**Kick-off: electrophoresis power supply with four outputs**

Teaching and research labs run several gel tanks at once and lose bench space to one supply per tank. We want one bench DC supply with four pairs of output sockets, all sharing one set voltage, current or power, with a run timer.

**Output.** The tanks together need up to 250 V, 800 mA and 120 W, as separate limits, for runs of up to 24 hours. Their leads end in 4 mm shrouded safety plugs, in pairs 19 mm apart.

**Connections.** Mains is 210 to 250 V, 50 or 60 Hz, through a standard C13 cord. Labs read out run records through a nine-pin serial port.

**Size.** At most 340 mm wide, 290 mm deep without the cord, and 165 mm high. At most 7 kg, since one person moves it. Units must stack two high.

**Use.** Cold rooms at 4 °C to warm labs at 35 °C. Users wear gloves, splash buffer on the front and wipe the case with 70% ethanol. Someone will lean a hand on the top or front: allow 150 N.

**Safety.** IEC 61010-1 and IP20. A leak of more than 1 mA from either pole to earth must end the run.

**Volume and cost.** 2,000 a year for at least five years. Factory cost under €250, and no more than €100,000 for tooling.

**Means.** We assemble, wire and test in house, and have a small machine shop. Regular suppliers cover castings, turned parts, sheet metal, plastics, rubber, extrusions, printed circuits, coils, springs, labels, cable sets and finishing.

## Design

**Getting from the wall to the gel**

The tanks need 250 V, 800 mA and 120 W, but never all at once. I rate the supply at 300 V, 1 A and 150 W, which leaves room for a larger tank. I expect it to draw about 200 W, so some 50 W stays in the case as heat, for 24 hours at a stretch.

A linear regulator is the simplest output stage. With a low-resistance tank at 50 V and 0.8 A, even a bare 250 V rail would burn (250 − 50) × 0.8 = 160 W in it. That loses. Two transistors chop the rail instead, and a choke and capacitor smooth the result.

Isolation can come from a high-frequency converter straight off the mains, or from a mains transformer ahead of the chopper. The converter would save perhaps 2.5 kg, but it puts the safety barrier inside a fast switching circuit that we would have to develop and get approved. The 7 kg limit has room for a transformer, so I take a toroid.

Its core is 58 mm inside, 100 outside and 42 high, a section of 21 × 42 = 882 mm², of which about 96%, or 847 mm², is iron. With 820 primary turns at 250 V and 50 Hz, the flux is 250 / (4.44 × 50 × 820 × 0.000847) = 1.62 T, under the 1.7 T I allow for grain-oriented strip. The 990 secondary turns give 230 × 990 / 820 = 278 V, or 393 V peak once rectified. At 210 V mains and full load I estimate troughs of 314 V; at 96% duty that still gives 301 V. This needs testing.

The primary is 0.71 mm wire, which at 1.3 A carries 3.3 A/mm². Polyester tape separates the windings, 1.6 mm thick in the eye and 0.8 outside. The core weighs 219 cm³ × 0.96 × 7.65 = 1.6 kg and the copper about 1.2, so the transformer comes to about 3 kg and governs how the case is built.

**Where 3 kg can sit**

Bolting the toroid to a plastic floor puts its clamp load on material that creeps. I use a deck of 1.52 mm galvanised steel, with lips bent down front and rear, on six bosses of the lower shell. One M6 bolt passes through resin cast in the coil's eye, so it centres the coil without bearing on the turns. Head and washer hang 5.5 mm below the deck, and the shell's floor is 16 mm below it.

Mains stays on the right as the user sees it: inlet behind, filter board and toroid in the middle, switch in front. The power board, 100 × 190 mm, lies on the left behind the output sockets. The serial port is the exception. It sits low on the right, so its cable shares that side with mains wiring. A sleeve with a 0.5 mm wall covers the cable, and ties through two holes in the deck's edge hold it some 25 mm below the mains leads beside the toroid. Behind the switch they pass closer, and there the sleeve adds to the leads' own insulation.

The front sets the height. The display board is 44 mm high and the control board 56, and with 6 between them they take 106 of a 129.6 mm plate.

**A case made of repeats**

Top, bottom and sides folded from 1 mm steel weigh about 1.8 kg, against about 1 kg in plastic, and need paint that stands ethanol. At 10,000 units over five years moulding pays, provided the tools are few. The tooling limit therefore decides the layout: one shell serves as top and bottom, and one side frame is used four times, stacked two a side. A single 92 mm frame per side would save a seam, but needs a tool of twice the area. The price of the shared shell is six unused bosses in every top.

Shells and frames are flame-retardant ABS, with 3 mm walls and a 3.5 mm floor. Four M5 × 110 bolts go down from above into brass inserts in the lower shell. The frames' 5.5 mm holes are smaller than the inserts' 6 mm seats, so the frames help to back the inserts when the bolts pull. That ledge is only 0.25 mm wide, so the tightening torque is to be tested. Blue ABS caps snap over the bolts. The upper ones lever off at a notch, and the lower ones carry rubber feet. A stacked unit's feet land on the upper caps, about 15 N on each. There a rim 1.6 mm high keeps each foot in place, with gaps fore and aft to let a spill drain.

A moulded front would need one more tool, and it could not be earthed. Front and rear plates are laser-cut 1.9 mm aluminium instead. They drop into grooves in the shells, where small ribs 1.81 mm apart grip them.

**Keeping buffer out and letting air through**

Slots in the top would catch spills, so air enters at the sides. Each frame has 12 slots of 32.5 × 1.8 mm, and the four together open 2,808 mm². The 60 mm fan's open ring is about 1,800 mm², so the slots are not the throat. At half its free 38 m³/h, the air warms by 50 / (1.2 × 1005 × 0.0053) = 8 K. The fan sits at the back on the power board's side.

A polyester film covers the front plate. Its four embossed keys are 20 × 13 mm and 26.5 apart, for gloved fingers, and it overlaps the window's edge to seal it.

**An output that floats**

To detect a leak from either pole, the output must float, with earth tied only to its middle through a sensor. Like the choke and capacitor, the sensor is not in the model yet. The logic floats with it, and so does the display. The polycarbonate window therefore has a flange and four sleeves that hold the display off the earthed plate, and its screws are nylon. Through the serial port the output's voltage could reach a user's computer, so an isolator with reinforced insulation stands on the control board, beside the port's plug. It has its own isolated supply and is rated for 600 V, against a rail of 250 × 990 / 820 × 1.414 = 427 V at the highest mains. An 8 mm strip of the board under it stays free of copper. The cord's earth goes to a brass screw in the rear plate, alone under the first nut, and on by wire to front plate and deck.

**Bought parts and building order**

I buy the safety sockets, fused C14 inlet, two-pole rocker, display, key switches, fan, guard, serial plug, isolator, thermal fuse, transistors and fasteners. The heat sink is a sawn extrusion. Two bent tinned wires join the sockets, one for each pole.

The front, rear, transformer and power board are built and tested as groups. The toroid and boards go on the deck, and the rear plate is screwed to its lip. The lower shell gets its inserts, foot caps and feet, then takes the deck and six screws. The front plate drops in, the frames stack round, the top goes on, and the bolts and caps finish it.

**Checking against the brief**

- Output of 250 V, 800 mA and 120 W for 24 hours, from 4 to 35 °C: to be tested.
- Mains of 210 to 250 V: flux is met at 1.62 T against 1.7; full output at 210 V is to be tested.
- Tank leads, C13 cord and serial port: the fit is met, with socket pairs 19.05 mm apart. The run timer and the reading out of records depend on firmware and are to be tested.
- Size: met, at 307 × 260 × 147.5 mm against 340 × 290 × 165, measured over the side swellings, rocker, serial port and cap rims.
- Mass: met, at a calculated 6.2 kg against 7.
- Stacking: to be tested. The upper unit's 15 N a cap is little for a 2 mm wall, but a hand leaning over one corner can make it 165 N. A 150 N lean on the upper unit's front far exceeds its 61 N weight. On the rubber's grip alone it could slide off and fall, so the caps' rims locate its feet. The push would still tip both units together, with 150 × (0.146 + 0.075) = 33 N·m against about 122 × 0.1 = 12 N·m. Each pair of units therefore comes with a stop, a separate kit that the model leaves out: a channel of 2 mm steel, 100 mm wide, 90 deep and 290 high. It stands behind the middle of both units, clear of cord and fan, and is screwed to the wall or bolted to the bench. The upper front plate ends 285 mm above the bench, so the stop backs a push at any height on it. On a bench, such a push pulls on the stop's two front bolts with 150 × 0.285 / 0.075 = 570 N together. The manual allows stacking only with the stop fixed. The stop makes the stack 130 + 127 + 90 = 347 mm deep, against the brief's 290, so the buyer must still be asked whether it is acceptable. Sliding and the caps under 165 N are still to be tested.
- 150 N on the top: to be tested. Plain plate theory gives about 15 MPa under a palm 80 mm wide, and 13 mm of sag. Stretching will reduce that, and the transformer's bolt ends 35.5 mm below the top's inner face. It will still feel soft. The 15 MPa leaves out the shell's ribs: their edges lie 4.75 mm from the plate's mid-plane, against 1.75 for its face, and stretch up to 2.7 times as far. Their stress must be worked out before the mould is ordered.
- 150 N on the front: to be tested. An unpierced plate would give about 1 mm; the openings add to that. Even a single unit would slide or tip, with 150 × 0.075 = 11 N·m against 61 × 0.1 = 6 N·m, so it needs a stop behind it too, which is yet to be designed.
- Gloves: key size and feel are to be tested, since each key acts only over a 10 mm hole in the plate.
- Splashes and ethanol: to be tested, above all on the snapped caps.
- IP20: met, with 1.8 mm slots and 4.4 mm between the guard's rings, where 12.5 mm is the limit.
- Leak trip at 1 mA: to be tested. The sensor's gain may scatter, so every unit must be calibrated.
- IEC 61010-1: to be tested, with the serial port's isolator and sleeved cable in place.
- Cost and tooling: not costed. The shared shell and frame moulds and the laser-cut plates serve them. Prices are needed for the moulds of shell, frame, both caps and window and for the heat sink's die and the film's embossing tool, against €100,000, and for the whole unit, against €250.

Two weak spots remain. The caps' barbs have crests only 0.2 mm wide, which may wear with repeated removal; if tests show that, the crests must be widened. The mains cord may need up to about 40 N to push in, an estimate to be tested.

design.py (build123d, millimetres) builds the pieces and their assembly, and ends with product, the parts list, where each made piece names the folder of its shop programs. Its other words: bodies: what moves as one, the first standing still; joins: how the copies of a body hold; joints: a tree, each at 0 in the pose drawn; holds_by: the pair that keeps a setting, or hand, or load; loose: taken away before the rest moves; flexible: thin and springy; stops: copies that meet at the end of a range; springs: their two ends; cables: drawn only; order: each copy with the way it comes from, and how far; show: about six seconds of the product at work; bends: pressed aside as the other moves; in_place: wound, tied or threaded where it sits; carries: the load of its use; yearly: how many are made in a year; spec: the ratings, loads, sizes and flows of such a product. Part 1 of 2:

FILE: design.py
"""Electrophoresis power supply: 300 V, 1 A, 150 W on four pairs of safety sockets."""
import math

from build123d import *


# Case
W, D, H = 300, 254, 140
STAND = 4.5  # underside of the case over the bench
MID = STAND + H / 2
SHELL_H = 24
FRAME_H = H / 2 - SHELL_H
CORNER = 1.5
WALL, RIB, BLEND, DRAFT, FIT_DRAFT = 3, 1.8, 0.6, 1, 0.7
POST = 9  # rim round the front and rear plates
FIELD_X, FIELD = 124, 1.5  # sunk middle of the shells
FLOOR = 3.5  # wall of that middle
GROOVE, GROOVE_H = 3, 3  # takes the plates
CAP_Y, CAP_L, CAP_WALL, CAP_PROUD, CAP_PLAY = 94, 50, 2, 1.5, 0.15
SWELL, SWELL_L = 3.5, 40  # the sides swell at each bolt
BARB, BARB_W, BARB_X, BARB_RAMP, LUG, GATE_ROOM = 0.6, 8, 137, 1, 12, 0.6
GUTTER, GUTTER_DEEP = (3.5, 2.3), 1.5  # in the floor of each pocket
CRUSH_GRID, CRUSH_R, CRUSH = (56, 0, 5, 1), 0.8, 0.045  # ribs in the grooves that grip the plates
PRY_NOTCH, PRY_Z, FOOT_SLOT = (12, 1.2), FIELD + 0.4 - SHELL_H, (3, 11)
FOOT_X = 137  # rubber feet
REST, REST_H = (10, 1.3, 6), 1.5  # rim on the corner caps for a stacked unit's feet: bore's radius, wall and gaps
VENT_L, VENT_W, VENT_PITCH, VENT_ROW = 32.5, 1.8, 35, 7.5
FLUTE_L, FLUTE_W, FLUTE_DEEP = 147, 3.5, 1.2
FLANGE = 12  # of the side frames
BOLT_X, BOLT_HOLE, BOLT_PASS, BOLT_BOSS = 142.5, 6, 5.5, 10  # the frames' smaller holes back the inserts
PEG_Y, PEG, PEG_H, PEG_PLAY = 81, 4, 2.5, 0.4
BOSS_GRID, BOSS, BOSS_HOLE, BOSS_TOP = (112, 140, 3, 2), 8.5, 3.3, -3

# Front plate, from its middle
PLATE, PLATE_R, PLATE_T = (293, 129.6), 2, 1.9  # edges in the grooves
PLATE_Y = 121.35  # inner faces of both plates
OVERLAY, OVERLAY_R, FILM = (286, 124), 1, 0.254  # 10 mil film
LCD_AT, LCD_VIEW = (8, 28), (99, 24)
LCD_GRID, LCD_DEEP, FRONT_POST = (115, 37, 2, 2), 12, 8  # the display's board, and the standoffs' ends, behind the plate's face
WINDOW, WINDOW_R, WINDOW_T, WINDOW_RIM, SLEEVE, SLEEVE_BORE = (105, 29), 1, 2.2, 1.4, 7.2, 4.5
KEY, KEY_R, KEY_PITCH, KEY_Z = (20, 13), 2, 26.5, -38
KEY_RISE, KEY_HOLE, KEY_TRAVEL, SWITCH_H = 0.7, 10, 0.3, 8.5  # embossing, and the switch under it
SOCKET_AT, SOCKET_PAIR, SOCKET_ROW, SOCKET_HOLE = (-106.5, -5), 19.05, 22, 12.2  # 4 mm safety sockets
SOCKET_FLAT, SOCKET_EYE = 5.4, 26.8  # the hole's flat against turning, and the tab's eye behind the head
ROCKER_AT, ROCKER_CUT, ROCKER_TILT, ROCKER_PIVOT = (113, -31.5), (22.2, 30.2), 8, 1.1
ROCKER_R, ROCKER_UNDER, POLES, CHAMBER = 13.8, 2, (0, 11, 1, 2), (10, 8)  # inside the mains switch
STEM, SEAT, SEAT_R = 9.5, 16.6, 1.8  # from the pivot to the springs' ball seats on rocker and housing
TOGGLE_WIRE, TOGGLE_D, TOGGLE_COILS, TOGGLE_FREE = 0.5, 4, 4, 8  # one over-centre spring a pole
SWITCH_ROOM = (5, 18, 1.5)
OVERLAY_CUTS = ((LCD_AT, LCD_VIEW), (ROCKER_AT, (ROCKER_CUT[0] + 1, ROCKER_CUT[1] + 1)))
BOND_AT, STUD_HOLE, STUD_SUNK = (112, 20), 5, 0.2  # earth stud, pressed just under flush
BUS_D, BUS_L, BUS_R, BUS_TAIL = 1.2, 76, 3, 8

# Rear plate, from its middle as seen from behind
INLET_AT, INLET_CUT, INLET_RIVETS, INLET_T = (-99.5, 22), (27.5, 32), 40, 3  # IEC 60320 C14
PIN_T, PIN_PLAY = 2, 0.2  # its pins, and their room in the cord's C13 connector
LEAF_T, LEAF_W, LEAF_L, LEAF_PRESS, LEAF_FLARE = 0.8, 5, 9, 0.35, 8  # that connector's contact springs
LEAF_BOW, LEAF_SHANK, LEAF_ROOM = 60, 10, (5.4, 5.4, 13.5)  # their roots, and their room to spread
EARTH_AT = (-64.5, 22)
FAN_AT, FAN_BORE, FAN_PITCH = (91, 22), 57, 50
GUARD_WIRE, GUARD_RINGS = 1.6, (7.5, 13.5, 19.5, 25.5)
SERIAL_AT, SERIAL_CUT, SERIAL_POSTS, SERIAL_T = (-101, -36.5), (20.5, 11.4, 3.3), 25, 0.8  # DE-9, IEC 60807
POST_D, POST_PITCH, POST_L, POST_HOLE = 2.845, 0.635, 7.9, 3.1  # its jack posts, 4-40 UNC
TIE_PITCH, TIE_Z = 58, -56.5  # screws into the chassis
CLINCH_HOLE = 4.2

# Chassis and what stands on it
CHASSIS_W, CHASSIS_FRONT, CHASSIS_T, CHASSIS_LIP = 238, -86, 1.52, 14
CHASSIS_Z = STAND + SHELL_H + BOSS_TOP
DECK_STUD_AT = (10, 42)
CABLE_TIES = [(114, -50), (114, 50)]  # holes to tie the serial cable to the deck's edge
COIL_AT, LEAD_OUT, CREEPAGE = (58, -10), 12, 6
CORE_ID, CORE_OD, CORE_H = 58, 100, 42
PRIMARY, BARRIER, SECONDARY, WRAP = 3.2, 1.6, 7.2, 0.8  # build in the eye; half of it outside
BUILD = PRIMARY + BARRIER + SECONDARY + WRAP
COIL_H, COIL_R = CORE_H + 1.5 * BUILD, (CORE_OD + BUILD) / 2
MAINS, PRIMARY_TURNS, PRIMARY_WIRE, SECONDARY_TURNS, SECONDARY_WIRE = 230, 820, 0.71, 990, 0.85
SECONDARY_VOLTS = round(MAINS * SECONDARY_TURNS / PRIMARY_TURNS)
PAD_D, PAD_T, POT_D, COIL_HOLE, COIL_WASHER = 104, 2, 41, 6.6, (25, 6.4, 1.5)
PCB, DECK_POST = 1.6, 10
MAINS_AT, MAINS_SIZE, MAINS_GRID = (50, 81), (84, 54), (74, 44, 2, 2)
POWER_AT, POWER_SIZE = (-56, 19), (100, 190)
POWER_HOLES = [(-45, -89), (45, -89), (-45, 68), (45, 89), (13, 22)]
FET_X, FET_YS, FET_PITCH, FET_HOLE_Z, FET_BACK, FET_PAD = -25.5, (-19.5, 1.5), 5.45, 20, 2.6, 0.2  # TO-247
SINK_AT = (FET_X - FET_BACK - FET_PAD, sum(FET_YS) / 2)
SINK_L, SINK_W, SINK_BASE, SINK_FIN, SINK_PITCH, SINK_FINS = 44, 20, 5, 2, 7.5, 4
SINK_SCREWS = [(-14, -16), (-14, 16)]
CONTROL_AT, CONTROL_SIZE, CONTROL_GRID = (LCD_AT[0], -28), (130, 56), (58, 44, 3, 2)
SWITCH_LEGS = (12.5, 5, 2, 2)
ISOLATOR_AT = (-45, 11)  # on the control board, beside the serial cable's plug
VH_PITCH, XH_PITCH, HV_PITCH = 7.92, 2.5, 7.62
PLUGS = {"switch": (36, 6), "primary": (-18, -7), "fan": (-37, 8),  # first pin, on the mains board
         "secondary": (43, 78), "fuse": (32, 86), "output": (-30, -78), "ribbon": (41, -34),  # on the power board
         "power": (52, 8), "display": (47, 23), "serial": (-59, 11)}  # and on the control board

UP, DOWN = (Align.CENTER, Align.CENTER, Align.MIN), (Align.CENTER, Align.CENTER, Align.MAX)
FLIP = Rot(180, 0, 0)


def grid(at, *pattern):
    return [(at[0] + p.position.X, at[1] + p.position.Y) for p in GridLocations(*pattern).local_locations]


CORNERS = grid((0, 0), 2 * BOLT_X, 2 * CAP_Y, 2, 2)
PEG_HOLES = [(BOLT_X, -PEG_Y), (-BOLT_X, PEG_Y)]
BOSSES = grid((0, 0), *BOSS_GRID)
KEYS = grid((LCD_AT[0], KEY_Z), KEY_PITCH, 0, 4, 1)
SOCKETS = grid(SOCKET_AT, SOCKET_PAIR, SOCKET_ROW, 2, 4)
LCD_HOLES, CONTROL_HOLES = grid(LCD_AT, *LCD_GRID), grid(CONTROL_AT, *CONTROL_GRID)
RIVETS, POSTS = grid(INLET_AT, INLET_RIVETS, 0, 2, 1), grid(SERIAL_AT, SERIAL_POSTS, 0, 2, 1)
FAN_HOLES, TIES = grid(FAN_AT, FAN_PITCH, FAN_PITCH, 2, 2), grid((0, TIE_Z), TIE_PITCH, 0, 4, 1)
DECK_POSTS = [(POWER_AT[0] + x, POWER_AT[1] + y) for x, y in POWER_HOLES] + grid(MAINS_AT, *MAINS_GRID)
CHASSIS_HOLES = ((BOSSES, 5.5), (DECK_POSTS, CLINCH_HOLE), ([COIL_AT], COIL_HOLE), ([DECK_STUD_AT], STUD_HOLE), (CABLE_TIES, 4))
SINK_HOLES = [(SINK_AT[0] + x, SINK_AT[1] + y) for x, y in SINK_SCREWS]
SWITCHES = grid((0, KEY_Z - CONTROL_AT[1]), KEY_PITCH, 0, 4, 1)
TIE_DROP = MID + TIE_Z - CHASSIS_Z
ROCKER_STOP = ROCKER_PIVOT - ROCKER_R * math.sin(math.asin(ROCKER_UNDER / ROCKER_R) + math.radians(ROCKER_TILT))
SEAT_LINE = Vector(0, 0, SEAT) - Vector(0, 0, STEM).rotate(Axis.Y, ROCKER_TILT)
SEAT_RISE = math.sqrt(SEAT_R ** 2 - (TOGGLE_D / 2 - TOGGLE_WIRE) ** 2)
TOGGLE_FITTED = SEAT_LINE.length - 2 * SEAT_RISE
TOGGLE_RATE = 81500 * TOGGLE_WIRE ** 4 / (8 * TOGGLE_COILS * (TOGGLE_D - TOGGLE_WIRE) ** 3)


def side_plan(length, deep, swells, inset=0):
    """A strip of the case's side seen from above; the side lies on x = 0 and swells at each y given."""
    with BuildSketch() as plan:
        with Locations((-inset, 0)):
            Rectangle(deep - 2 * inset, length - 2 * inset, align=(Align.MAX, Align.CENTER))
        for y in swells:
            with BuildLine():
                crest = ThreePointArc((SWELL / 2 - inset, y - SWELL_L / 4), (SWELL - inset, y), (SWELL / 2 - inset, y + SWELL_L / 4))
                near = TangentArc(crest @ 0, (-inset, y - SWELL_L / 2), tangent=-(crest % 0))
                far = TangentArc(crest @ 1, (-inset, y + SWELL_L / 2), tangent=crest % 1)
                Line(near @ 1, far @ 1)
            make_face()
    return plan.sketch


def shell_form():
    """The outside of a shell, with its seam on z = 0 and a pocket for each cap."""
    with BuildPart() as form:
        with BuildSketch() as seam:
            Rectangle(W, D)
            chamfer(seam.vertices(), CORNER)
        extrude(amount=-SHELL_H, taper=DRAFT)
        chamfer(form.edges().group_by(Axis.Z)[0], 0.6)
        with BuildSketch(Plane.XY.offset(-SHELL_H)):
            Rectangle(2 * FIELD_X, 2 * D)
        extrude(amount=FIELD, taper=10, mode=Mode.SUBTRACT)
        with BuildSketch(Plane.XY.offset(-WALL)):
            with GridLocations(2 * FIELD_X + CAP_L, 2 * CAP_Y, 2, 2):
                Rectangle(CAP_L, CAP_L)
        extrude(amount=-SHELL_H, taper=-FIT_DRAFT, mode=Mode.SUBTRACT)
        with GridLocations(W + 2 * CAP_WALL, 2 * CAP_Y, 2, 2):  # the cap's skirt runs on to the seam
            Box(4 * CAP_WALL + 4 * CAP_PLAY, CAP_L, 2 * WALL, mode=Mode.SUBTRACT)
        with BuildSketch(Plane.XY.offset(-WALL)):
            with Locations(CORNERS):
                Circle(BOLT_HOLE)
        extrude(amount=WALL - BOLT_BOSS, taper=DRAFT)
        with Locations([(x, y, -WALL) for x, y in PEG_HOLES]):  # shuts each peg's hole
            Cone(PEG - 0.3, PEG - 0.2, WALL / 2, align=DOWN)
        with BuildSketch(Plane.XY.offset(GUTTER_DEEP - WALL)):  # blind seats for the lugs, with room for the gate's stub
            with GridLocations(2 * (FIELD_X + CAP_PLAY) + CAP_WALL, 2 * CAP_Y, 2, 2):
                Rectangle(CAP_WALL + 2 * GATE_ROOM, LUG + 1)
        extrude(amount=-SHELL_H, taper=-FIT_DRAFT, mode=Mode.SUBTRACT)
    return form.part


def gutters():
    """Along both ends of the pockets of one side: they catch the caps' barbs, and drain a spill outward."""
    start = BARB_X - BARB_W / 2 - 1
    with BuildPart() as part:
        with BuildSketch(Plane.YZ.offset(start)):
            with Locations((0, GUTTER_DEEP - WALL)), GridLocations(2 * CAP_Y, 0, 2, 1), GridLocations(CAP_L - CAP_WALL, 0, 2, 1):
                Rectangle(*GUTTER, align=(Align.CENTER, Align.MAX))
        extrude(amount=W / 2 + WALL - start, taper=-FIT_DRAFT)
    return part.part


def make_shell():
    floor = FLOOR + FIELD - SHELL_H
    groove_y = D / 2 - WALL - GROOVE
    with BuildPart() as room:
        with BuildSketch():
            Rectangle(W - 2 * WALL, D - 2 * WALL)
            with GridLocations(2 * FIELD_X + CAP_L, 2 * CAP_Y, 2, 2):
                Rectangle(CAP_L + 2 * CAP_WALL, CAP_L + 2 * CAP_WALL, mode=Mode.SUBTRACT)
        extrude(amount=WALL - SHELL_H, taper=FIT_DRAFT)
        with Locations((0, 0, floor)):
            Box(2 * (FIELD_X + CAP_WALL), D, WALL, align=DOWN, mode=Mode.SUBTRACT)
        fillet(room.edges() - room.edges().group_by(Axis.Z)[-1], BLEND)
    with BuildPart() as shell:
        add(shell_form())
        add(room.part, mode=Mode.SUBTRACT)
        with BuildSketch(Plane.XY.offset(POST - SHELL_H)):  # openings for the plates
            with GridLocations(0, D, 1, 2):
                Rectangle(W - 2 * POST, 2 * WALL + GROOVE)
        extrude(amount=SHELL_H, taper=-DRAFT, mode=Mode.SUBTRACT)
        with BuildSketch(Plane.XY.offset(floor)):  # ribs behind the plates and between the bosses
            with GridLocations(0, 2 * groove_y - RIB, 1, 2):
                Rectangle(2 * FIELD_X - CAP_WALL, RIB)
            with GridLocations(BOSS_GRID[0], 0, 3, 1):
                Rectangle(RIB, BOSS_GRID[1])
            with GridLocations(0, BOSS_GRID[1], 1, 2):
                Rectangle(2 * BOSS_GRID[0], RIB)
        extrude(amount=GROOVE_H, taper=DRAFT)
        with BuildSketch(Plane.XY.offset(floor)):
            with Locations(BOSSES):
                Circle(BOSS / 2)
        extrude(amount=BOSS_TOP - floor, taper=FIT_DRAFT)
        with Locations([(x, y, BOSS_TOP) for x, y in BOSSES]):
            Cone(BOSS_HOLE / 2 - 0.1, BOSS_HOLE / 2 + 0.1, BOSS_TOP - floor, align=DOWN, mode=Mode.SUBTRACT)
        with Locations(CORNERS):
            Hole(BOLT_HOLE / 2, BOLT_BOSS)
        with PolarLocations(0, 2):
            add(gutters(), mode=Mode.SUBTRACT)
        with Locations((0, 0, floor)), GridLocations(0, 2 * PLATE_Y + PLATE_T, 1, 2), GridLocations(*CRUSH_GRID):
            with GridLocations(0, PLATE_T + 2 * (CRUSH_R - CRUSH), 1, 2):
                Cylinder(CRUSH_R, GROOVE_H - 1, align=UP)
                with Locations((0, 0, GROOVE_H - 1)):
                    Cone(CRUSH_R, CRUSH_R / 4, 1, align=UP)
        with GridLocations(2 * FIELD_X - CAP_WALL, 2 * PLATE_Y - SWITCH_ROOM[1], 2, 2):  # room under the mains switch
            Box(*SWITCH_ROOM, align=DOWN, mode=Mode.SUBTRACT)
        with Locations((BOLT_X, PEG_Y), (-BOLT_X, -PEG_Y)):
            Cone(PEG / 2, PEG / 2 - 0.1, PEG_H, align=UP)
        with Locations(PEG_HOLES):
            Hole((PEG + PEG_PLAY) / 2, WALL)
    return shell.part


def frame_form():
    """The outside of a side frame, with the side on x = 0."""
    lean = POST * math.tan(math.radians(DRAFT))
    with BuildPart() as form:
        with BuildSketch():
            add(side_plan(D, FLANGE, (-CAP_Y, CAP_Y)))
            for s in (-1, 1):
                Polygon((-FLANGE, s * D / 2), (-POST, s * D / 2), (-CORNER, s * (D / 2 - lean)), (0, s * (D / 2 - lean - CORNER)), (0, s * D), align=None, mode=Mode.SUBTRACT)
        extrude(amount=FRAME_H / 2, both=True)
        with BuildSketch(Plane.YZ):  # a shallow flute along each row of vents
            with GridLocations(0, VENT_ROW, 1, 3):
                SlotOverall(FLUTE_L, FLUTE_W)
        extrude(amount=-FLUTE_DEEP, taper=30, mode=Mode.SUBTRACT)
    return form.part


def seam_peg():
    with BuildPart() as peg:
        with Locations((BOLT_X - W / 2, PEG_Y, FRAME_H / 2)):
            Cone(PEG / 2, PEG / 2 - 0.1, PEG_H, align=UP)
    return peg.part


def seam_holes():
    with BuildPart() as holes:
        for y, d in ((-CAP_Y, BOLT_PASS), (CAP_Y, BOLT_PASS), (-PEG_Y, PEG + PEG_PLAY)):
            with Locations((BOLT_X - W / 2, y, FRAME_H / 2)):
                Cylinder(d / 2, WALL, align=DOWN)
    return holes.part


def make_side_frame():
    inside, channel = FRAME_H - 2 * CAP_WALL, BOLT_HOLE + 1
    bay = CAP_Y - channel / 2 - RIB
    end = D / 2 - WALL - GROOVE - RIB - (CAP_Y + channel / 2 + RIB)
    with BuildPart() as room:
        with BuildSketch(Plane.YZ.offset(-FLANGE)):
            Rectangle(2 * bay, inside)
            with GridLocations(2 * CAP_Y, 0, 2, 1):  # two ribs guide each bolt and bear its pull
                Rectangle(channel, inside)
            with GridLocations(2 * (CAP_Y + channel / 2 + RIB) + end, 0, 2, 1):
                Rectangle(end, inside)
            with GridLocations(D - 2 * WALL - GROOVE, 0, 2, 1):  # grooves for the plates
                Rectangle(GROOVE, 2 * FRAME_H)
        extrude(amount=FLANGE + SWELL, taper=DRAFT)
        with BuildSketch():
            add(side_plan(2 * D, 3 * FLANGE, (-CAP_Y, CAP_Y), WALL))
        extrude(amount=FRAME_H, both=True, mode=Mode.INTERSECT)
        fillet(room.edges().filter_by(lambda e: e.center().X > -FLANGE and abs(e.center().Y) < D / 2 - WALL - GROOVE - 1), BLEND)
    with BuildPart() as frame:
        add(frame_form())
        add(room.part, mode=Mode.SUBTRACT)
        with Locations((-POST, 0)), GridLocations(0, D, 1, 2):
            Box(FLANGE, 2 * WALL + GROOVE, FRAME_H, align=(Align.MAX, Align.CENTER, Align.CENTER), mode=Mode.SUBTRACT)
        with BuildSketch(Plane.YZ):
            with GridLocations(VENT_PITCH, VENT_ROW, 4, 3):
                Rectangle(VENT_L, VENT_W)
        extrude(amount=-WALL, mode=Mode.SUBTRACT)
        with Locations(Rot(), FLIP):  # each seam has a peg and a socket, so that any two pieces stack
            add(seam_holes(), mode=Mode.SUBTRACT)
            add(seam_peg())
    return frame.part


def cap_body(foot, inset=0):
    """A cap from the pocket's floor outward, with the side on x = 0; with an inset, the room inside it."""
    deep, top = W / 2 - FIELD_X - CAP_PLAY, inset - SHELL_H - CAP_PROUD
    with BuildPart() as body:
        with BuildSketch(Plane.XY.offset(-WALL)):
            add(side_plan(CAP_L - 2 * CAP_PLAY, deep, (0,), inset))
        extrude(amount=top + WALL, taper=FIT_DRAFT)
        with BuildSketch(Plane.XZ):  # the swelling runs out in a slope
            Polygon((-1.5 - inset / 2, top), (2 * SWELL - inset / 2, top + 3 * SWELL), (2 * SWELL, top), align=None)
        extrude(amount=CAP_L, both=True, mode=Mode.SUBTRACT)
        if not foot:
            with BuildSketch(Plane.YZ):  # crown
                with BuildLine():
                    crown = ThreePointArc((-CAP_L / 2, top + CAP_PROUD), (0, top + 0.1), (CAP_L / 2, top + CAP_PROUD))
                    Polyline(crown @ 1, (CAP_L / 2, top - 1), (-CAP_L / 2, top - 1), crown @ 0)
                make_face()
            extrude(amount=CAP_L, both=True, mode=Mode.SUBTRACT)
        if inset:
            fillet(body.edges().filter_by(lambda e: e.center().X < -2 * CAP_WALL and e.center().Z < -2 * WALL), BLEND)
        if foot:
            with BuildSketch(Plane.XY.offset(FOOT_SLOT[1] + top)):
                with Locations((SWELL, 0)):
                    Rectangle(5 + 2 * inset, FOOT_SLOT[0] + 2 * inset)
            extrude(amount=-FOOT_SLOT[1], taper=-DRAFT, mode=Mode.SUBTRACT)
    return body.part


def foot_rest():
    """The rim on a corner cap that locates the foot of a unit stacked on it, open fore and aft to drain."""
    bore, wall, gap = REST
    root = 0.8  # sunk into the cap's wall
    with BuildPart() as rest:
        with Locations((FOOT_X - W / 2, 0, root - SHELL_H - CAP_PROUD)):
            Cone(bore + wall - 0.1, bore + wall, root + REST_H, align=DOWN)
            Cone(bore + 0.1, bore, root + REST_H, align=DOWN, mode=Mode.SUBTRACT)
            Box(gap, 3 * bore, 4 * REST_H, mode=Mode.SUBTRACT)
    return rest.part


def make_cap(foot):
    end, reach = CAP_L / 2 - CAP_PLAY, GUTTER_DEEP - 0.2
    with BuildPart() as cap:
        add(cap_body(foot))
        add(cap_body(foot, CAP_WALL), mode=Mode.SUBTRACT)
        with BuildSketch(Plane.XY.offset(-WALL)):  # skirt
            add(side_plan(2 * end, CAP_WALL, (0,)))
            add(side_plan(2 * CAP_L, CAP_L, (0,), CAP_WALL), mode=Mode.SUBTRACT)
        extrude(amount=WALL - 0.3, taper=2 * DRAFT)
        with BuildSketch(Plane.YZ.offset(BARB_X - W / 2)):  # barbs, with a ramp each way
            Polygon((end - CAP_WALL, -WALL), (end - BARB, -WALL - 2 * BARB_RAMP), (end + BARB, -WALL), (end + BARB, 0.2 - WALL),
                    (end - 0.1, reach - WALL), (end - CAP_WALL, reach - WALL), align=None)
            mirror(about=Plane.YZ)
        extrude(amount=BARB_W / 2, both=True)
        with Locations((FIELD_X + CAP_PLAY - W / 2, 0, -WALL)):  # a lug takes the gate
            Box(CAP_WALL, LUG, reach, align=(Align.MIN, Align.CENTER, Align.MIN))
        if not foot:
            add(foot_rest())
            with Locations((FIELD_X - W / 2, 0, PRY_Z)):  # a blade levers it off here
                Box(3 * CAP_WALL, *PRY_NOTCH, align=DOWN, mode=Mode.SUBTRACT)
    return cap.part


def make_corner_cap():
    return make_cap(foot=False)


def make_foot_cap():
    return make_cap(foot=True)


def keyed(play=0):
    """A socket's hole, or less the play its body."""
    with BuildSketch() as section:
        Circle(SOCKET_HOLE / 2 - play)
        with Locations((0, SOCKET_FLAT - play)):
            Rectangle(SOCKET_HOLE, SOCKET_HOLE, align=(Align.CENTER, Align.MIN), mode=Mode.SUBTRACT)
    return section.sketch


def make_front_plate():
    with BuildPart() as plate:
        with BuildSketch():
            RectangleRounded(*PLATE, PLATE_R)
            with Locations(LCD_AT):
                RectangleRounded(WINDOW[0] + 0.5, WINDOW[1] + 0.5, WINDOW_R, mode=Mode.SUBTRACT)
            with Locations(ROCKER_AT):
                Rectangle(*ROCKER_CUT, mode=Mode.SUBTRACT)
            with Locations(SOCKETS):
                add(keyed(), mode=Mode.SUBTRACT)
            for places, d in ((KEYS, KEY_HOLE), (LCD_HOLES + CONTROL_HOLES, CLINCH_HOLE), ([BOND_AT], STUD_HOLE)):
                with Locations(places):
                    Circle(d / 2, mode=Mode.SUBTRACT)
        extrude(amount=PLATE_T)
    return plate.part


def key_pillows(z):
    """The embossing of the four keys, rising from this height."""
    with BuildPart() as pillows:
        with BuildSketch(Plane.XY.offset(z)):
            with Locations(KEYS):
                RectangleRounded(KEY[0] + 2 * KEY_RISE, KEY[1] + 2 * KEY_RISE, KEY_R + KEY_RISE)
        extrude(amount=KEY_RISE, taper=45)
    return pillows.part


def make_overlay():
    with BuildPart() as overlay:
        with BuildSketch():
            Rectangle(*OVERLAY)
            for at, size in OVERLAY_CUTS:
                with Locations(at):
                    RectangleRounded(*size, OVERLAY_R, mode=Mode.SUBTRACT)
            with Locations(SOCKETS):
                Circle(SOCKET_HOLE / 2, mode=Mode.SUBTRACT)
        extrude(amount=FILM)
        add(key_pillows(FILM))
        add(key_pillows(0), mode=Mode.SUBTRACT)
    return overlay.part


def make_window():
    """The pane lies flush in the plate. The display floats with the output, so flange and sleeves keep it off the earthed plate and standoffs."""
    deep = LCD_DEEP - PLATE_T
    with BuildPart() as window:
        with BuildSketch():
            RectangleRounded(*WINDOW, WINDOW_R)
        extrude(amount=PLATE_T, taper=DRAFT)
        with BuildSketch():
            RectangleRounded(LCD_GRID[0] + SLEEVE + 1, LCD_GRID[1] + SLEEVE + 1, SLEEVE / 2)
        extrude(amount=-WINDOW_T, taper=DRAFT)
        with BuildSketch(Plane.XY.offset(-WINDOW_T)):
            RectangleRounded(WINDOW[0] - 2 * WINDOW_RIM, WINDOW[1] - 2 * WINDOW_RIM, WINDOW_R)
        extrude(amount=PLATE_T, taper=DRAFT, mode=Mode.SUBTRACT)
        fillet(window.edges(Select.LAST).group_by(Axis.Z)[-1], BLEND)
        with GridLocations(*LCD_GRID):
            Cone(SLEEVE / 2 - 0.12, SLEEVE / 2, deep, align=DOWN)
            Cone(SLEEVE_BORE / 2 + 0.12, SLEEVE_BORE / 2, deep, align=DOWN, mode=Mode.SUBTRACT)
    return window.part


def dee(wide, high, r):
    """The outline of a D-sub shell."""
    with BuildSketch() as outline:
        Trapezoid(wide + 2 * r * (1 / math.tan(math.radians(40)) - 1), high, 80, rotation=180)
        fillet(outline.vertices(), r)
    return outline.sketch


def make_rear_plate():
    with BuildPart() as plate:
        with BuildSketch():
            RectangleRounded(*PLATE, PLATE_R)
            with Locations(INLET_AT):
                RectangleRounded(*INLET_CUT, 2, mode=Mode.SUBTRACT)
            with Locations(SERIAL_AT):
                add(dee(*SERIAL_CUT), mode=Mode.SUBTRACT)
                SlotCenterToCenter(SERIAL_POSTS, POST_HOLE, mode=Mode.SUBTRACT)
            for places, d in (([FAN_AT], FAN_BORE), (FAN_HOLES, 4.5), (RIVETS, 3.3), (TIES, 3.6), ([EARTH_AT], 5.5)):
                with Locations(places):
                    Circle(d / 2, mode=Mode.SUBTRACT)
        extrude(amount=PLATE_T)
    return plate.part


def make_chassis():
    t = CHASSIS_T
    with BuildPart() as chassis:
        with BuildSketch(Plane.YZ):
            for inset, mode in ((0, Mode.ADD), (t, Mode.SUBTRACT)):
                with Locations((CHASSIS_FRONT + inset, t - inset)):
                    RectangleRounded(PLATE_Y - CHASSIS_FRONT - 2 * inset, 3 * CHASSIS_LIP, 2 * t - inset, align=(Align.MIN, Align.MAX), mode=mode)
            with Locations((0, t)):
                Rectangle(D, CHASSIS_LIP, align=(Align.CENTER, Align.MAX), mode=Mode.INTERSECT)
        extrude(amount=CHASSIS_W / 2, both=True)
        for places, d in CHASSIS_HOLES:
            with Locations(places):
                Hole(d / 2)
        with Locations(Plane.XZ.offset(-PLATE_Y)), Locations([(x, TIE_DROP) for x, _ in TIES]):
            Hole(CLINCH_HOLE / 2, 2 * t)
    return chassis.part


def coil_section(build):
    """Through the core and all that is wound on it up to this build."""
    with BuildSketch() as section:
        with Locations((CORE_ID / 2 - build, 0)):
            Rectangle((CORE_OD - CORE_ID) / 2 + 1.5 * build, CORE_H + 1.5 * build, align=(Align.MIN, Align.CENTER))
        if build:
            fillet(section.vertices(), 0.7 * build)
    return section.sketch


def make_core():
    with BuildPart() as core:
        with BuildSketch(Plane.XZ):
            add(coil_section(0))
        revolve(axis=Axis.Z)
    return core.part


def layer(under, build, opening, sides=1):
    """A layer round the core, open toward +y for the primary's leads and toward -y for the secondary's; a winding's free sector is drawn as a window"""
    with BuildPart() as wound:
        with BuildSketch(Plane.XZ):
            add(coil_section(under + build))
            add(coil_section(under), mode=Mode.SUBTRACT)
        revolve(axis=Axis.Z)
        with PolarLocations(CORE_OD / 2, sides, 90):
            Box(CORE_OD - CORE_ID - 10, opening, opening, mode=Mode.SUBTRACT)
    return wound.part


def make_primary():
    return layer(0, PRIMARY, 2)


def make_barrier():
    return layer(PRIMARY, BARRIER, LEAD_OUT)


def make_secondary():
    return layer(PRIMARY + BARRIER, SECONDARY, LEAD_OUT + 2 * CREEPAGE)


def make_outer_wrap():
    return layer(BUILD - WRAP, WRAP, LEAD_OUT - 4, sides=2)


def make_potted_centre():
    """Resin fills the eye, so that the bolt centres the coil and does not bear on its turns."""
    with BuildPart() as resin:
        with BuildSketch(Plane.XZ):
            with Locations((COIL_HOLE / 2, 0)):
                Rectangle((POT_D - COIL_HOLE) / 2, COIL_H, align=(Align.MIN, Align.CENTER))
            add(coil_section(BUILD), mode=Mode.SUBTRACT)
        revolve(axis=Axis.Z)
    return resin.part


def ring(outside, bore, thick, align=UP):
    with BuildPart() as part:
        Cylinder(outside / 2, thick, align=align)
        Hole(bore / 2)
    return part.part


def make_coil_pad():
    return ring(PAD_D, COIL_HOLE, PAD_T)


def sink_section():
    """Seen along the fins, with the transistors' face on x = 0 and the foot on y = 0."""
    fins = [FET_HOLE_Z + (k - 0.5) * SINK_PITCH for k in range(SINK_FINS)]
    points = [(-SINK_W, SINK_BASE), (-SINK_W, 0), (-3, 0), (0, 4), (0, fins[-1] + SINK_FIN / 2)]
    for z in reversed(fins):
        points += [(-SINK_BASE, z + SINK_FIN / 2)] * (z < fins[-1]) + [(-SINK_W, z + SINK_FIN / 2), (-SINK_W, z - SINK_FIN / 2), (-SINK_BASE, z - SINK_FIN / 2)]
    with BuildSketch() as section:
        Polygon(*points, (-SINK_BASE, SINK_BASE), align=None)
        fillet(section.vertices(), 0.8)
    return section.sketch


def make_heat_sink():
    with BuildPart() as sink:
        with BuildSketch(Plane.XZ):
            add(sink_section())
        extrude(amount=SINK_L / 2, both=True)
        with Locations(Plane.YZ), Locations([(y - SINK_AT[1], FET_HOLE_Z) for y in FET_YS]):
            Hole(1.5, SINK_BASE + 1)
        with Locations(SINK_SCREWS):
            Hole(1.5, SINK_BASE + 1)
    return sink.part


def make_bus():
    with BuildPart() as bus:
        with BuildLine() as path:
            FilletPolyline((0, 0, 0), (0, 0, BUS_L), (0, BUS_TAIL, BUS_L), radius=BUS_R)
        with BuildSketch():
            Circle(BUS_D / 2)
        sweep(path=path.line)
    return bus.part


def bare_board(size, *holes):
    with BuildPart() as board:
        Box(*size, PCB, align=UP)
        for places, d in holes:
            with Locations(places):
                Hole(d / 2)
    return board.part


def make_mains_board():
    return bare_board(MAINS_SIZE, (grid((0, 0), *MAINS_GRID), 3.2))


def make_power_board():
    leads = [p for y in FET_YS for p in grid((FET_X, y), 0, FET_PITCH, 1, 3)]
    fuse_peg = (PLUGS["fuse"][0] - 11.25, PLUGS["fuse"][1])
    return bare_board(POWER_SIZE, (POWER_HOLES + SINK_HOLES, 3.2), (leads, 1.5), ([fuse_peg], 2.7))


def make_control_board():
    return bare_board(CONTROL_SIZE, (grid((0, 0), *CONTROL_GRID), 3.2), ([p for at in SWITCHES for p in grid(at, *SWITCH_LEGS)], 1.3))


# Bought units, to their data sheets; a panel part seats on z = 0 and faces +z


def make_socket_body():
    with BuildPart() as body:
        Cylinder(7.25, 2.5, align=UP)
        chamfer(body.edges().group_by(Axis.Z)[-1], 0.5)
        extrude(keyed(play=0.1), amount=-22)
        Hole(2.1)
        with Locations((0, 0, -1.5)):
            Cylinder(2.5, 22, align=DOWN, mode=Mode.SUBTRACT)
        with Locations((0, 0, 2.5)):  # gap for the shroud of a 4 mm safety plug, IEC 61010-031
            add(ring(8.6, 6.4, 19.5, DOWN), mode=Mode.SUBTRACT)
    return body.part


def make_socket_contact():
    with BuildPart() as contact:
        with Locations((0, 0, -1.5)):
            Cylinder(2.5, 20.5, align=DOWN)
            Hole(2.03, 19)
        with Locations((0, 0, -22)):
            Box(4.8, 0.8, 8, align=DOWN)
        with Locations(Plane.XZ), Locations((0, -SOCKET_EYE)):
            Hole(0.8, 1)
    return contact.part


def nut(bore, flats, high):
    with BuildPart() as part:
        with BuildSketch():
            RegularPolygon(flats / 2, 6, major_radius=False, rotation=30)
            Circle(bore / 2, mode=Mode.SUBTRACT)
        extrude(amount=high)
    return part.part


def make_socket_nut():
    with BuildPart() as part:
        with Locations((0, 0, -5)):
            add(nut(12.04, 14, 3))
    return part.part


def screw(d, length, head, high, drive="cross"):
    with BuildPart() as part:
        Cylinder(head / 2, high, align=UP)
        fillet(part.edges().group_by(Axis.Z)[-1], high * (0.6 if drive == "cross" else 0.15))
        Cylinder(d / 2, length, align=DOWN)
        with BuildSketch(Plane.XY.offset(high)):
            if drive == "socket":
                RegularPolygon(0.375 * d, 6, major_radius=False)
            elif drive == "slot":
                Rectangle(head, d / 4, rotation=60)
            else:
                Rectangle(d, d / 5)
                Rectangle(d / 5, d)
        extrude(amount=-high / 2, mode=Mode.SUBTRACT)
    return part.part


def make_coil_bolt():
    with BuildPart() as bolt:
        with BuildSketch():
            RegularPolygon(5, 6, major_radius=False)
        extrude(amount=4)
        Cylinder(3, 80, align=DOWN)
    return bolt.part


def make_clinch_nut():
    with BuildPart() as part:
        Cylinder(3.15, 1.5, align=UP)
        Cylinder(CLINCH_HOLE / 2, 0.9, align=DOWN)
        Hole(1.5)
    return part.part


def make_tag():
    with BuildPart() as tag:
        with BuildSketch():
            Circle(4.25)
            with Locations((7.5, 0)):
                SlotOverall(15, 4)
            Circle(2.65, mode=Mode.SUBTRACT)
            with Locations((13, 0)):
                Circle(0.85, mode=Mode.SUBTRACT)
        extrude(amount=0.3)
    return tag.part


def make_lcd_board():
    with BuildPart() as board:
        Box(122, 44, PCB, align=DOWN)
        with GridLocations(*LCD_GRID):
            Hole(1.75)
        with Locations((-32, 19.5)), GridLocations(2.54, 0, 16, 1):
            Hole(0.5)
    return board.part


def make_lcd_bezel():
    with BuildPart() as bezel:
        Box(109, 32, 7.6, align=UP)
        Box(108, 31, 7.2, align=UP, mode=Mode.SUBTRACT)
        Box(*LCD_VIEW, 7.6, align=UP, mode=Mode.SUBTRACT)
    return bezel.part


def make_lcd_screen():
    with BuildPart() as screen:
        Box(108, 31, 6.9, align=UP)
        with GridLocations(6, 10.34, 16, 2):
            Box(4.84, 9.66, 7, align=UP)
    return screen.part


def make_rocker_housing():
    with BuildPart() as housing:
        with BuildSketch():
            RectangleRounded(32, 25, 1)
        extrude(amount=2.2)
        chamfer(housing.edges().group_by(Axis.Z)[-1], 0.5)
        Box(29.9, 21.9, 17, align=DOWN)
        with BuildSketch(Plane.XZ):  # snap wedges
            Polygon((14.9, -1.4), (15.65, -3.4), (14.9, -11), align=None)
            mirror(about=Plane.YZ)
        extrude(amount=4.9, both=True)
        with Locations((0, 0, ROCKER_STOP)):  # either end of the rocker stops on the well's floor
            Box(27.9, 20.5, 8, align=UP, mode=Mode.SUBTRACT)
        with Locations((0, 0, ROCKER_PIVOT - SEAT)), GridLocations(*POLES):  # a chamber for each pole, its contacts left out
            Box(*CHAMBER, SEAT, align=UP, mode=Mode.SUBTRACT)
            Sphere(SEAT_R, arc_size1=0, align=UP)
        with Locations((0, 0, ROCKER_PIVOT)):
            Cylinder(0.65, 21.4, rotation=(90, 0, 0), mode=Mode.SUBTRACT)
        with Locations((5, 0, -17)), GridLocations(10, 11, 2, 2):
            Box(0.8, 6.3, 9, align=DOWN)
    return housing.part


def make_rocker():
    with BuildPart() as rocker:
        with BuildSketch(Plane.XZ):
            Circle(ROCKER_R)
            Polygon((0, 1.4), (-ROCKER_R, 3.3), (-ROCKER_R, -ROCKER_UNDER), (ROCKER_R, -ROCKER_UNDER), (ROCKER_R, 3.3), align=None, mode=Mode.INTERSECT)
        extrude(amount=10.1, both=True)
        Cylinder(0.6, 21.3, rotation=(90, 0, 0))
        with Locations((0, 0, -STEM)), GridLocations(*POLES):
            Cylinder(SEAT_R, STEM, align=UP)
            Sphere(SEAT_R)
    with BuildPart() as off:
        with Locations(Location((0, 0, ROCKER_PIVOT), (0, -ROCKER_TILT, 0))):
            add(rocker.part)
    return off.part


def make_toggle_spring():
    return ring(TOGGLE_D, TOGGLE_D - 2 * TOGGLE_WIRE, TOGGLE_FITTED)


def make_key_switch():
    with BuildPart() as body:
        Box(12, 12, 3.5, align=UP)
        with Locations((0, 0, 3.5)):
            Hole(3.5, 1.3)
        with Locations((0, 0, 1.3)), GridLocations(*SWITCH_LEGS):
            Box(0.5, 1, 4.8, align=DOWN)
    return body.part


def make_key_button():
    with BuildPart() as button:
        with Locations((0, 0, SWITCH_H)):
            Cylinder(3.4, SWITCH_H - 2.2 - KEY_TRAVEL, align=DOWN)
    return button.part


def c14_pins():
    return [(-7, 3), (7, 3), (0, 7)]  # live, neutral, earth


def c14_mouth(play=0):
    with BuildSketch() as mouth:
        with Locations((0, 5)):
            Rectangle(24.6 - play, 16.6 - play)
        chamfer(mouth.vertices().group_by(Axis.Y)[-1], 5)
    return mouth.sketch


def make_inlet():
    with BuildPart() as inlet:
        with BuildSketch():
            RectangleRounded(31, 36, 2)
            with GridLocations(INLET_RIVETS, 0, 2, 1):
                Circle(5)
            make_hull()
        extrude(amount=INLET_T)
        with BuildSketch():
            RectangleRounded(INLET_CUT[0] - 0.4, INLET_CUT[1] - 0.4, 2.3)
        extrude(amount=-24)
        with BuildSketch(Plane.XY.offset(INLET_T)):
            add(c14_mouth())
        extrude(amount=-16.5, mode=Mode.SUBTRACT)
        for (x, y), length in zip(c14_pins(), (12, 12, 15)):  # earth makes first
            with Locations((x, y, INLET_T - 16.5)):
                Box(PIN_T, 4, length, align=UP)
                Box(0.8, 4.8, 18.5, align=DOWN)
        with Locations((0, 0, INLET_T)), GridLocations(INLET_RIVETS, 0, 2, 1):
            CounterSinkHole(1.7, 3.35, counter_sink_angle=120)
        with BuildSketch(Plane.XY.offset(INLET_T)):  # fuse drawer
            with Locations((0, -10.2)):
                Rectangle(24, 8)
                Rectangle(23, 7, mode=Mode.SUBTRACT)
        extrude(amount=-1.5, mode=Mode.SUBTRACT)
    return inlet.part


def make_rivet():
    grip = INLET_T + PLATE_T
    with BuildPart() as rivet:
        with BuildSketch(Plane.XZ):
            Polygon((1, 0), (1, -grip - 3), (1.8, -grip - 3), (2.3, -grip - 1), (2.3, -grip), (1.6, -grip), (1.6, -1), (3.35, 0), align=None)
        revolve(axis=Axis.Z)
    return rivet.part


def c13_leaves():
    return [Pos(x, y) * Rot(0, 0, a) for x, y in c14_pins() for a in (0, 180)]


def make_contact_spring():
    """One of the two flared leaves that pinch a pin, drawn free; their shanks close on the cord's core, which is left out with its crimp"""
    root, crest = PIN_T / 2 + PIN_PLAY, PIN_T / 2 - LEAF_PRESS
    inside = [(root, 0), (crest, -LEAF_L), (root, -LEAF_L - (root - crest) / math.tan(math.radians(LEAF_FLARE)))]
    with BuildPart() as leaf:
        with BuildSketch(Plane.XZ):
            Polygon(*inside, *[(x + LEAF_T, z) for x, z in reversed(inside)], align=None)
        extrude(amount=LEAF_W / 2, both=True)
        revolve(leaf.faces().sort_by(Axis.Z)[-1], axis=-Axis.Y, revolution_arc=LEAF_BOW)
        with Locations(Vector(root, 0, 0).rotate(Axis.Y, -LEAF_BOW)):
            Box(LEAF_T, LEAF_W, LEAF_SHANK, align=(Align.MIN, Align.CENTER, Align.MIN))
    return leaf.part


def make_cord_connector():
    with BuildPart() as connector:
        with BuildSketch():
            add(c14_mouth(play=0.6))
        extrude(amount=-16)
        with BuildSketch():
            with Locations((0, 5)):
                RectangleRounded(30, 22, 4)
        extrude(amount=30, taper=4)
        with Locations((0, 5, 30)):
            Cone(7, 4.5, 20, align=UP)
        with Locations(c14_pins()):  # room for the leaves to spread; their shanks are moulded in
            Box(PIN_T + PIN_PLAY, 4.4, 16, align=DOWN, mode=Mode.SUBTRACT)
            Box(*LEAF_ROOM, align=DOWN, mode=Mode.SUBTRACT)
        with Locations(c13_leaves()):
            add(make_contact_spring(), mode=Mode.SUBTRACT)
    return connector.part


def make_wall_plug():
    with BuildPart() as plug:
        Cylinder(18.4, 17.5, align=UP)
        with Locations((0, 0, 17.5)):
            Cylinder(19.75, 4, align=UP)
            Cone(17, 5, 40, align=UP)
        with GridLocations(19, 0, 2, 1):
            Cylinder(2.4, 19, align=DOWN)
    return plug.part


def make_serial_plug():
    with BuildPart() as plug:
        with BuildSketch():
            RectangleRounded(30.8, 12.5, 1)
            with GridLocations(SERIAL_POSTS, 0, 2, 1):
                Circle(POST_HOLE / 2, mode=Mode.SUBTRACT)
        extrude(amount=SERIAL_T)
        extrude(dee(17.7, 9.2, 2.5), amount=6.7, dir=(0, 0, 1))
        extrude(dee(19.3, 10.7, 2.9), amount=5, dir=(0, 0, -1))
        with BuildSketch(Plane.XY.offset(SERIAL_T)):
            add(dee(16.9, 8.3, 2.1))
        extrude(amount=6, mode=Mode.SUBTRACT)
        with Locations(grid((0, 1.42), 2.77, 0, 5, 1) + grid((0, -1.42), 2.77, 0, 4, 1)), Locations((0, 0, 6)):
            Cylinder(0.5, 15, align=DOWN)
    return plug.part


def make_jack_post():
    with BuildPart() as post:
        add(nut(POST_D, 4.75, 4.8))
        Cylinder(POST_D / 2, POST_L, align=DOWN)
        Cylinder(POST_D / 2, 1, align=UP)
    return post.part


def make_thermal_fuse():
    with BuildPart() as fuse:
        Box(6.6, 6.2, 2.7, align=UP)
        with Locations((0, -3.1, 1.35)), GridLocations(4.5, 0, 2, 1):
            Cylinder(0.3, 2, rotation=(90, 0, 0), align=UP)
    return fuse.part


def make_fan_frame():
    with BuildPart() as frame:
        with BuildSketch(Plane.XY, Plane.XY.offset(21)):
            RectangleRounded(60, 60, 4.2)
        extrude(amount=4)
        Cylinder(29.8, 25, align=UP)
        Hole(FAN_BORE / 2)
        Cylinder(15.5, 3, align=UP)
        with PolarLocations(22, 3, -90):
            Box(15, 3.8, 3, align=UP)
        Cylinder(1.5, 15, align=UP)
        with GridLocations(FAN_PITCH, FAN_PITCH, 2, 2):
            Hole(2.15)
    return frame.part


def make_fan_rotor():
    with BuildPart() as rotor:
        with Locations((0, 0, 14)):
            with PolarLocations(21, 7):  # flat blades
                Box(16, 22, 1, rotation=(45, 0, 0))
            Cylinder(27.6, 21, mode=Mode.INTERSECT)
            Cylinder(15.5, 21)
        Hole(1.53, 15)
    return rotor.part


def make_fan_guard():
    r, eye, rise = GUARD_WIRE / 2, FAN_PITCH / 2, 2
    leg = [(eye - 2.2, r), (eye - 4, r), (eye - 6.5, r + rise)]
    with BuildPart() as guard:
        with GridLocations(FAN_PITCH, FAN_PITCH, 2, 2):
            add(ring(7.8, 4.5, GUARD_WIRE))
        for s in (-1, 1):  # two bent wires, each from eye to eye
            with BuildLine() as path:
                FilletPolyline(*[(s * a, a, z) for a, z in leg], (0, 0, r + rise), *[(s * a, -a, z) for a, z in reversed(leg)], radius=[2, 2, 7, 2, 2])
            with BuildSketch(Plane(path.line @ 0, z_dir=path.line % 0)):
                Circle(0.8 * r)
            sweep(path=path.line)
        with Locations((0, 0, rise - 0.5)):
            for radius in GUARD_RINGS:
                Torus(radius, r)
    return guard.part


def make_transistor():
    """TO-247, its leads on x = 0, standing on the board's top."""
    with BuildPart() as fet:
        with Locations((-FET_BACK, 0, 5)):
            Box(5, 15.9, 21, align=(Align.MIN, Align.CENTER, Align.MIN))
        with Locations((0, 0, 5)), GridLocations(0, FET_PITCH, 1, 3):
            Box(0.6, 1.2, 8.5, align=DOWN)
        with Locations(Plane.YZ), Locations((0, FET_HOLE_Z)):
            Hole(1.8)
    return fet.part


def make_isolator():
    """Wide SOIC-16, standing on the board."""
    with BuildPart() as chip:
        with Locations((0, 0, 0.2)):
            Box(7.5, 10.3, 2.4, align=UP)
        with Locations((0, 0, 1.1)), GridLocations(0, 1.27, 1, 8):
            Box(10.3, 0.4, 0.3, align=UP)
        with GridLocations(9.5, 1.27, 2, 8):
            Box(0.8, 0.4, 1.4, align=UP)
    return chip.part


def make_thermal_pad():
    with BuildPart() as pad:
        with Locations((0, -4)):
            Box(20, 24, FET_PAD, align=UP)
        Hole(1.6)
    return pad.part


def make_foot():
    with BuildPart() as foot:
        Cone(8.4, 10, 3, align=DOWN)
    return foot.part


# Where things stand
FRONT = Location(Plane((0, -PLATE_Y, MID), (1, 0, 0), (0, -1, 0)))
REAR = Location(Plane((0, PLATE_Y, MID), (-1, 0, 0), (0, 1, 0)))
FACE = PLATE_T + FILM
SHELLS = [Pos(0, 0, MID) * turn * Pos(0, 0, -FRAME_H) for turn in (Rot(), FLIP)]
SIDES = [Rot(0, 0, a) * Pos(W / 2, 0) for a in (0, 180)]
CAPS = [side * Pos(0, y) for side in SIDES for y in (-CAP_Y, CAP_Y)]
CHASSIS = Pos(0, 0, CHASSIS_Z)
COIL = CHASSIS * Pos(*COIL_AT, CHASSIS_T + PAD_T + COIL_H / 2)
COIL_ENDS = [CHASSIS * Pos(*COIL_AT) * FLIP, COIL * Pos(0, 0, COIL_H / 2)]
CUT_OUT = COIL * Location(Plane((0, (CORE_OD + PRIMARY) / 2, 2), (-1, 0, 0), (0, 1, 0)))
POWER, FILTER = CHASSIS * Pos(*POWER_AT, DECK_POST), CHASSIS * Pos(*MAINS_AT, DECK_POST)
SINK = POWER * Pos(*SINK_AT, PCB)
FETS = [POWER * Pos(SINK_AT[0], y, PCB + FET_HOLE_Z) * Location(Plane.YZ) for y in FET_YS]
CONTROL = FRONT * Pos(*CONTROL_AT, PLATE_T - FRONT_POST) * Rot(0, 180, 0)
LCD = FRONT * Pos(*LCD_AT, PLATE_T - LCD_DEEP)
ROCKER = FRONT * Pos(*ROCKER_AT, FACE) * Rot(0, 0, 90)
TOGGLES = [ROCKER * Location(Plane((x, y, ROCKER_PIVOT - SEAT), z_dir=SEAT_LINE)) * Pos(0, 0, SEAT_RISE) for x, y in grid((0, 0), *POLES)]
INLET, SERIAL = REAR * Pos(*INLET_AT, PLATE_T), REAR * Pos(*SERIAL_AT, PLATE_T)
FAN = REAR * Pos(*FAN_AT) * Rot(0, 180, 0)
EARTH, BOND, DECK = REAR * Pos(*EARTH_AT) * FLIP, FRONT * Pos(*BOND_AT) * FLIP, CHASSIS * Pos(*DECK_STUD_AT, CHASSIS_T)
TAGS = [stud * Pos(0, 0, z) * Rot(0, 0, a) for stud, z, a in  # the cord's earth lies alone under the first nut
        ((EARTH, 0.6, 90), (EARTH, 5.6, -90), (EARTH, 5.9, 0), (BOND, 0.6, 90), (DECK, 0.6, 0))]
BUSES = [FRONT * Pos(x, y - 3, FACE - SOCKET_EYE - 0.17) * Rot(-90, 0, 0) for x, y in SOCKETS[::4]]  # against the back of the eyes
WALL_PLUG = Pos(-125, 190, 19.75) * Rot(0, 90, 0)

def on(base, places, z, part, turn=Rot()):
    return [base * Pos(x, y, z) * turn * part for x, y in places]


if __name__ == "__main__":
    shell, frame, corner_cap, foot_cap, foot = make_shell(), make_side_frame(), make_corner_cap(), make_foot_cap(), make_foot()
    socket, tag, bus = make_socket_body(), make_tag(), make_bus()
    fet, thermal_pad = make_transistor(), make_thermal_pad()
    m3, m3_long, m5_nut = screw(3, 6, 5.6, 2.4), screw(3, 10, 5.6, 2.4), nut(5, 8, 4.7)
    lock_washer, coil_washer = ring(10, 5.3, 0.6), ring(*COIL_WASHER)
    assembly = Compound(children=[
        *[place * shell for place in SHELLS],  # Shell
        *[Pos(0, 0, MID + s * FRAME_H / 2) * side * frame for s in (-1, 1) for side in SIDES],  # Side frame
        *[SHELLS[1] * place * corner_cap for place in CAPS],  # Corner cap
        *[SHELLS[0] * place * foot_cap for place in CAPS],  # Foot cap
        *on(SHELLS[0], grid((0, 0), 2 * FOOT_X, 2 * CAP_Y, 2, 2), -SHELL_H - CAP_PROUD, foot),  # Rubber foot
        *on(SHELLS[0], CORNERS, -BOLT_BOSS, ring(BOLT_HOLE, 5, BOLT_BOSS, DOWN), FLIP),  # Insert
        *on(SHELLS[1], CORNERS, -BOLT_BOSS, ring(10, 5.3, 1), FLIP),  # Case washer
        *on(SHELLS[1], CORNERS, -BOLT_BOSS - 1, screw(5, 110, 8.5, 5, "socket"), FLIP),  # Case bolt
        FRONT * make_front_plate(),  # Front plate-1
        FRONT * Pos(0, 0, PLATE_T) * make_overlay(),  # Overlay-1
        FRONT * Pos(*LCD_AT) * make_window(),  # Window-1
        *on(FRONT, LCD_HOLES + CONTROL_HOLES, PLATE_T, ring(CLINCH_HOLE, 3, FRONT_POST), FLIP),  # Short standoff
        *on(FRONT, SOCKETS[:4], FACE, socket),  # Red socket
        *on(FRONT, SOCKETS[4:], FACE, socket),  # Black socket
        *on(FRONT, SOCKETS, FACE, make_socket_contact()),  # Socket contact
        *on(FRONT, SOCKETS, 2, make_socket_nut()),  # Socket nut
        *[place * bus for place in BUSES],  # Bus
        ROCKER * make_rocker_housing(),  # Mains switch-1
        ROCKER * Pos(0, 0, ROCKER_PIVOT) * Rot(0, 2 * ROCKER_TILT, 0) * Pos(0, 0, -ROCKER_PIVOT) * make_rocker(),  # Rocker-1
        *[place * make_toggle_spring() for place in TOGGLES],  # Toggle spring
        LCD * make_lcd_board(),  # Display board-1
        LCD * make_lcd_bezel(),  # Display bezel-1
        LCD * make_lcd_screen(),  # Display screen-1
        *on(LCD, grid((0, 0), *LCD_GRID), -PCB, m3_long, FLIP),  # Display screw
        CONTROL * make_control_board(),  # Control board-1
        CONTROL * Pos(*ISOLATOR_AT, PCB) * make_isolator(),  # Isolator-1
        *on(FRONT, KEYS, PLATE_T - FRONT_POST, make_key_switch()),  # Key switch
        *on(FRONT, KEYS, PLATE_T - FRONT_POST, make_key_button()),  # Key button
        *on(FRONT, CONTROL_HOLES, PLATE_T - FRONT_POST - PCB, m3, FLIP),  # Control screw
        *[stud * Pos(0, 0, STUD_SUNK - t) * Cylinder(2.5, 12, align=UP) for stud, t in ((BOND, PLATE_T), (DECK, CHASSIS_T))],  # Earth stud
        REAR * make_rear_plate(),  # Rear plate-1
        INLET * make_inlet(),  # Mains inlet-1
        *on(REAR, RIVETS, PLATE_T + INLET_T, make_rivet()),  # Rivet
        REAR * Pos(*EARTH_AT, PLATE_T) * screw(5, 16, 8.5, 3.3, "slot"),  # Earth screw-1
        *[stud * Pos(0, 0, z) * lock_washer for stud, z in ((EARTH, 0), (EARTH, 6.2), (BOND, 0), (DECK, 0))],  # Toothed washer
        *[place * tag for place in TAGS],  # Earth tag
        *[stud * Pos(0, 0, z) * m5_nut for stud, z in ((EARTH, 0.9), (EARTH, 6.8), (BOND, 0.9), (DECK, 0.9))],  # Earth nut
        SERIAL * make_serial_plug(),  # Serial plug-1
        *on(REAR, POSTS, PLATE_T + SERIAL_T, make_jack_post()),  # Jack post
        *on(REAR, POSTS, 0, ring(5.6, POST_HOLE, 0.4), FLIP),  # Post washer
        *on(REAR, POSTS, -0.4, nut(POST_D, 4.75, 1.6), FLIP),  # Post nut
        FAN * make_fan_frame(),  # Fan frame-1
        FAN * make_fan_rotor(),  # Fan rotor-1
        REAR * Pos(*FAN_AT, PLATE_T) * make_fan_guard(),  # Fan guard-1
        *on(REAR, FAN_HOLES, PLATE_T + GUARD_WIRE, screw(4, 16, 8, 3.1)),  # Fan screw
        *on(REAR, FAN_HOLES, -4, nut(4, 7, 5), FLIP),  # Fan nut
        *on(REAR, TIES, PLATE_T, m3),  # Rear screw
        *on(REAR, TIES, -CHASSIS_T, make_clinch_nut(), FLIP),  # Clinch nut
        CHASSIS * make_chassis(),  # Chassis-1
        *on(CHASSIS, BOSSES, CHASSIS_T, screw(4.2, 13, 8, 3.5)),  # Chassis screw
        *on(CHASSIS, DECK_POSTS, 0, ring(CLINCH_HOLE, 3, DECK_POST)),  # Long standoff
        COIL * make_core(),  # Transformer core-1
        COIL * make_primary(),  # Primary winding-1
        CUT_OUT * make_thermal_fuse(),  # Thermal fuse-1
        COIL * make_barrier(),  # Barrier-1
        COIL * make_secondary(),  # Secondary winding-1
        COIL * make_outer_wrap(),  # Outer wrap-1
        COIL * make_potted_centre(),  # Potted centre-1
        CHASSIS * Pos(*COIL_AT, CHASSIS_T) * make_coil_pad(),  # Coil pad-1
        *[end * coil_washer for end in COIL_ENDS],  # Coil washer
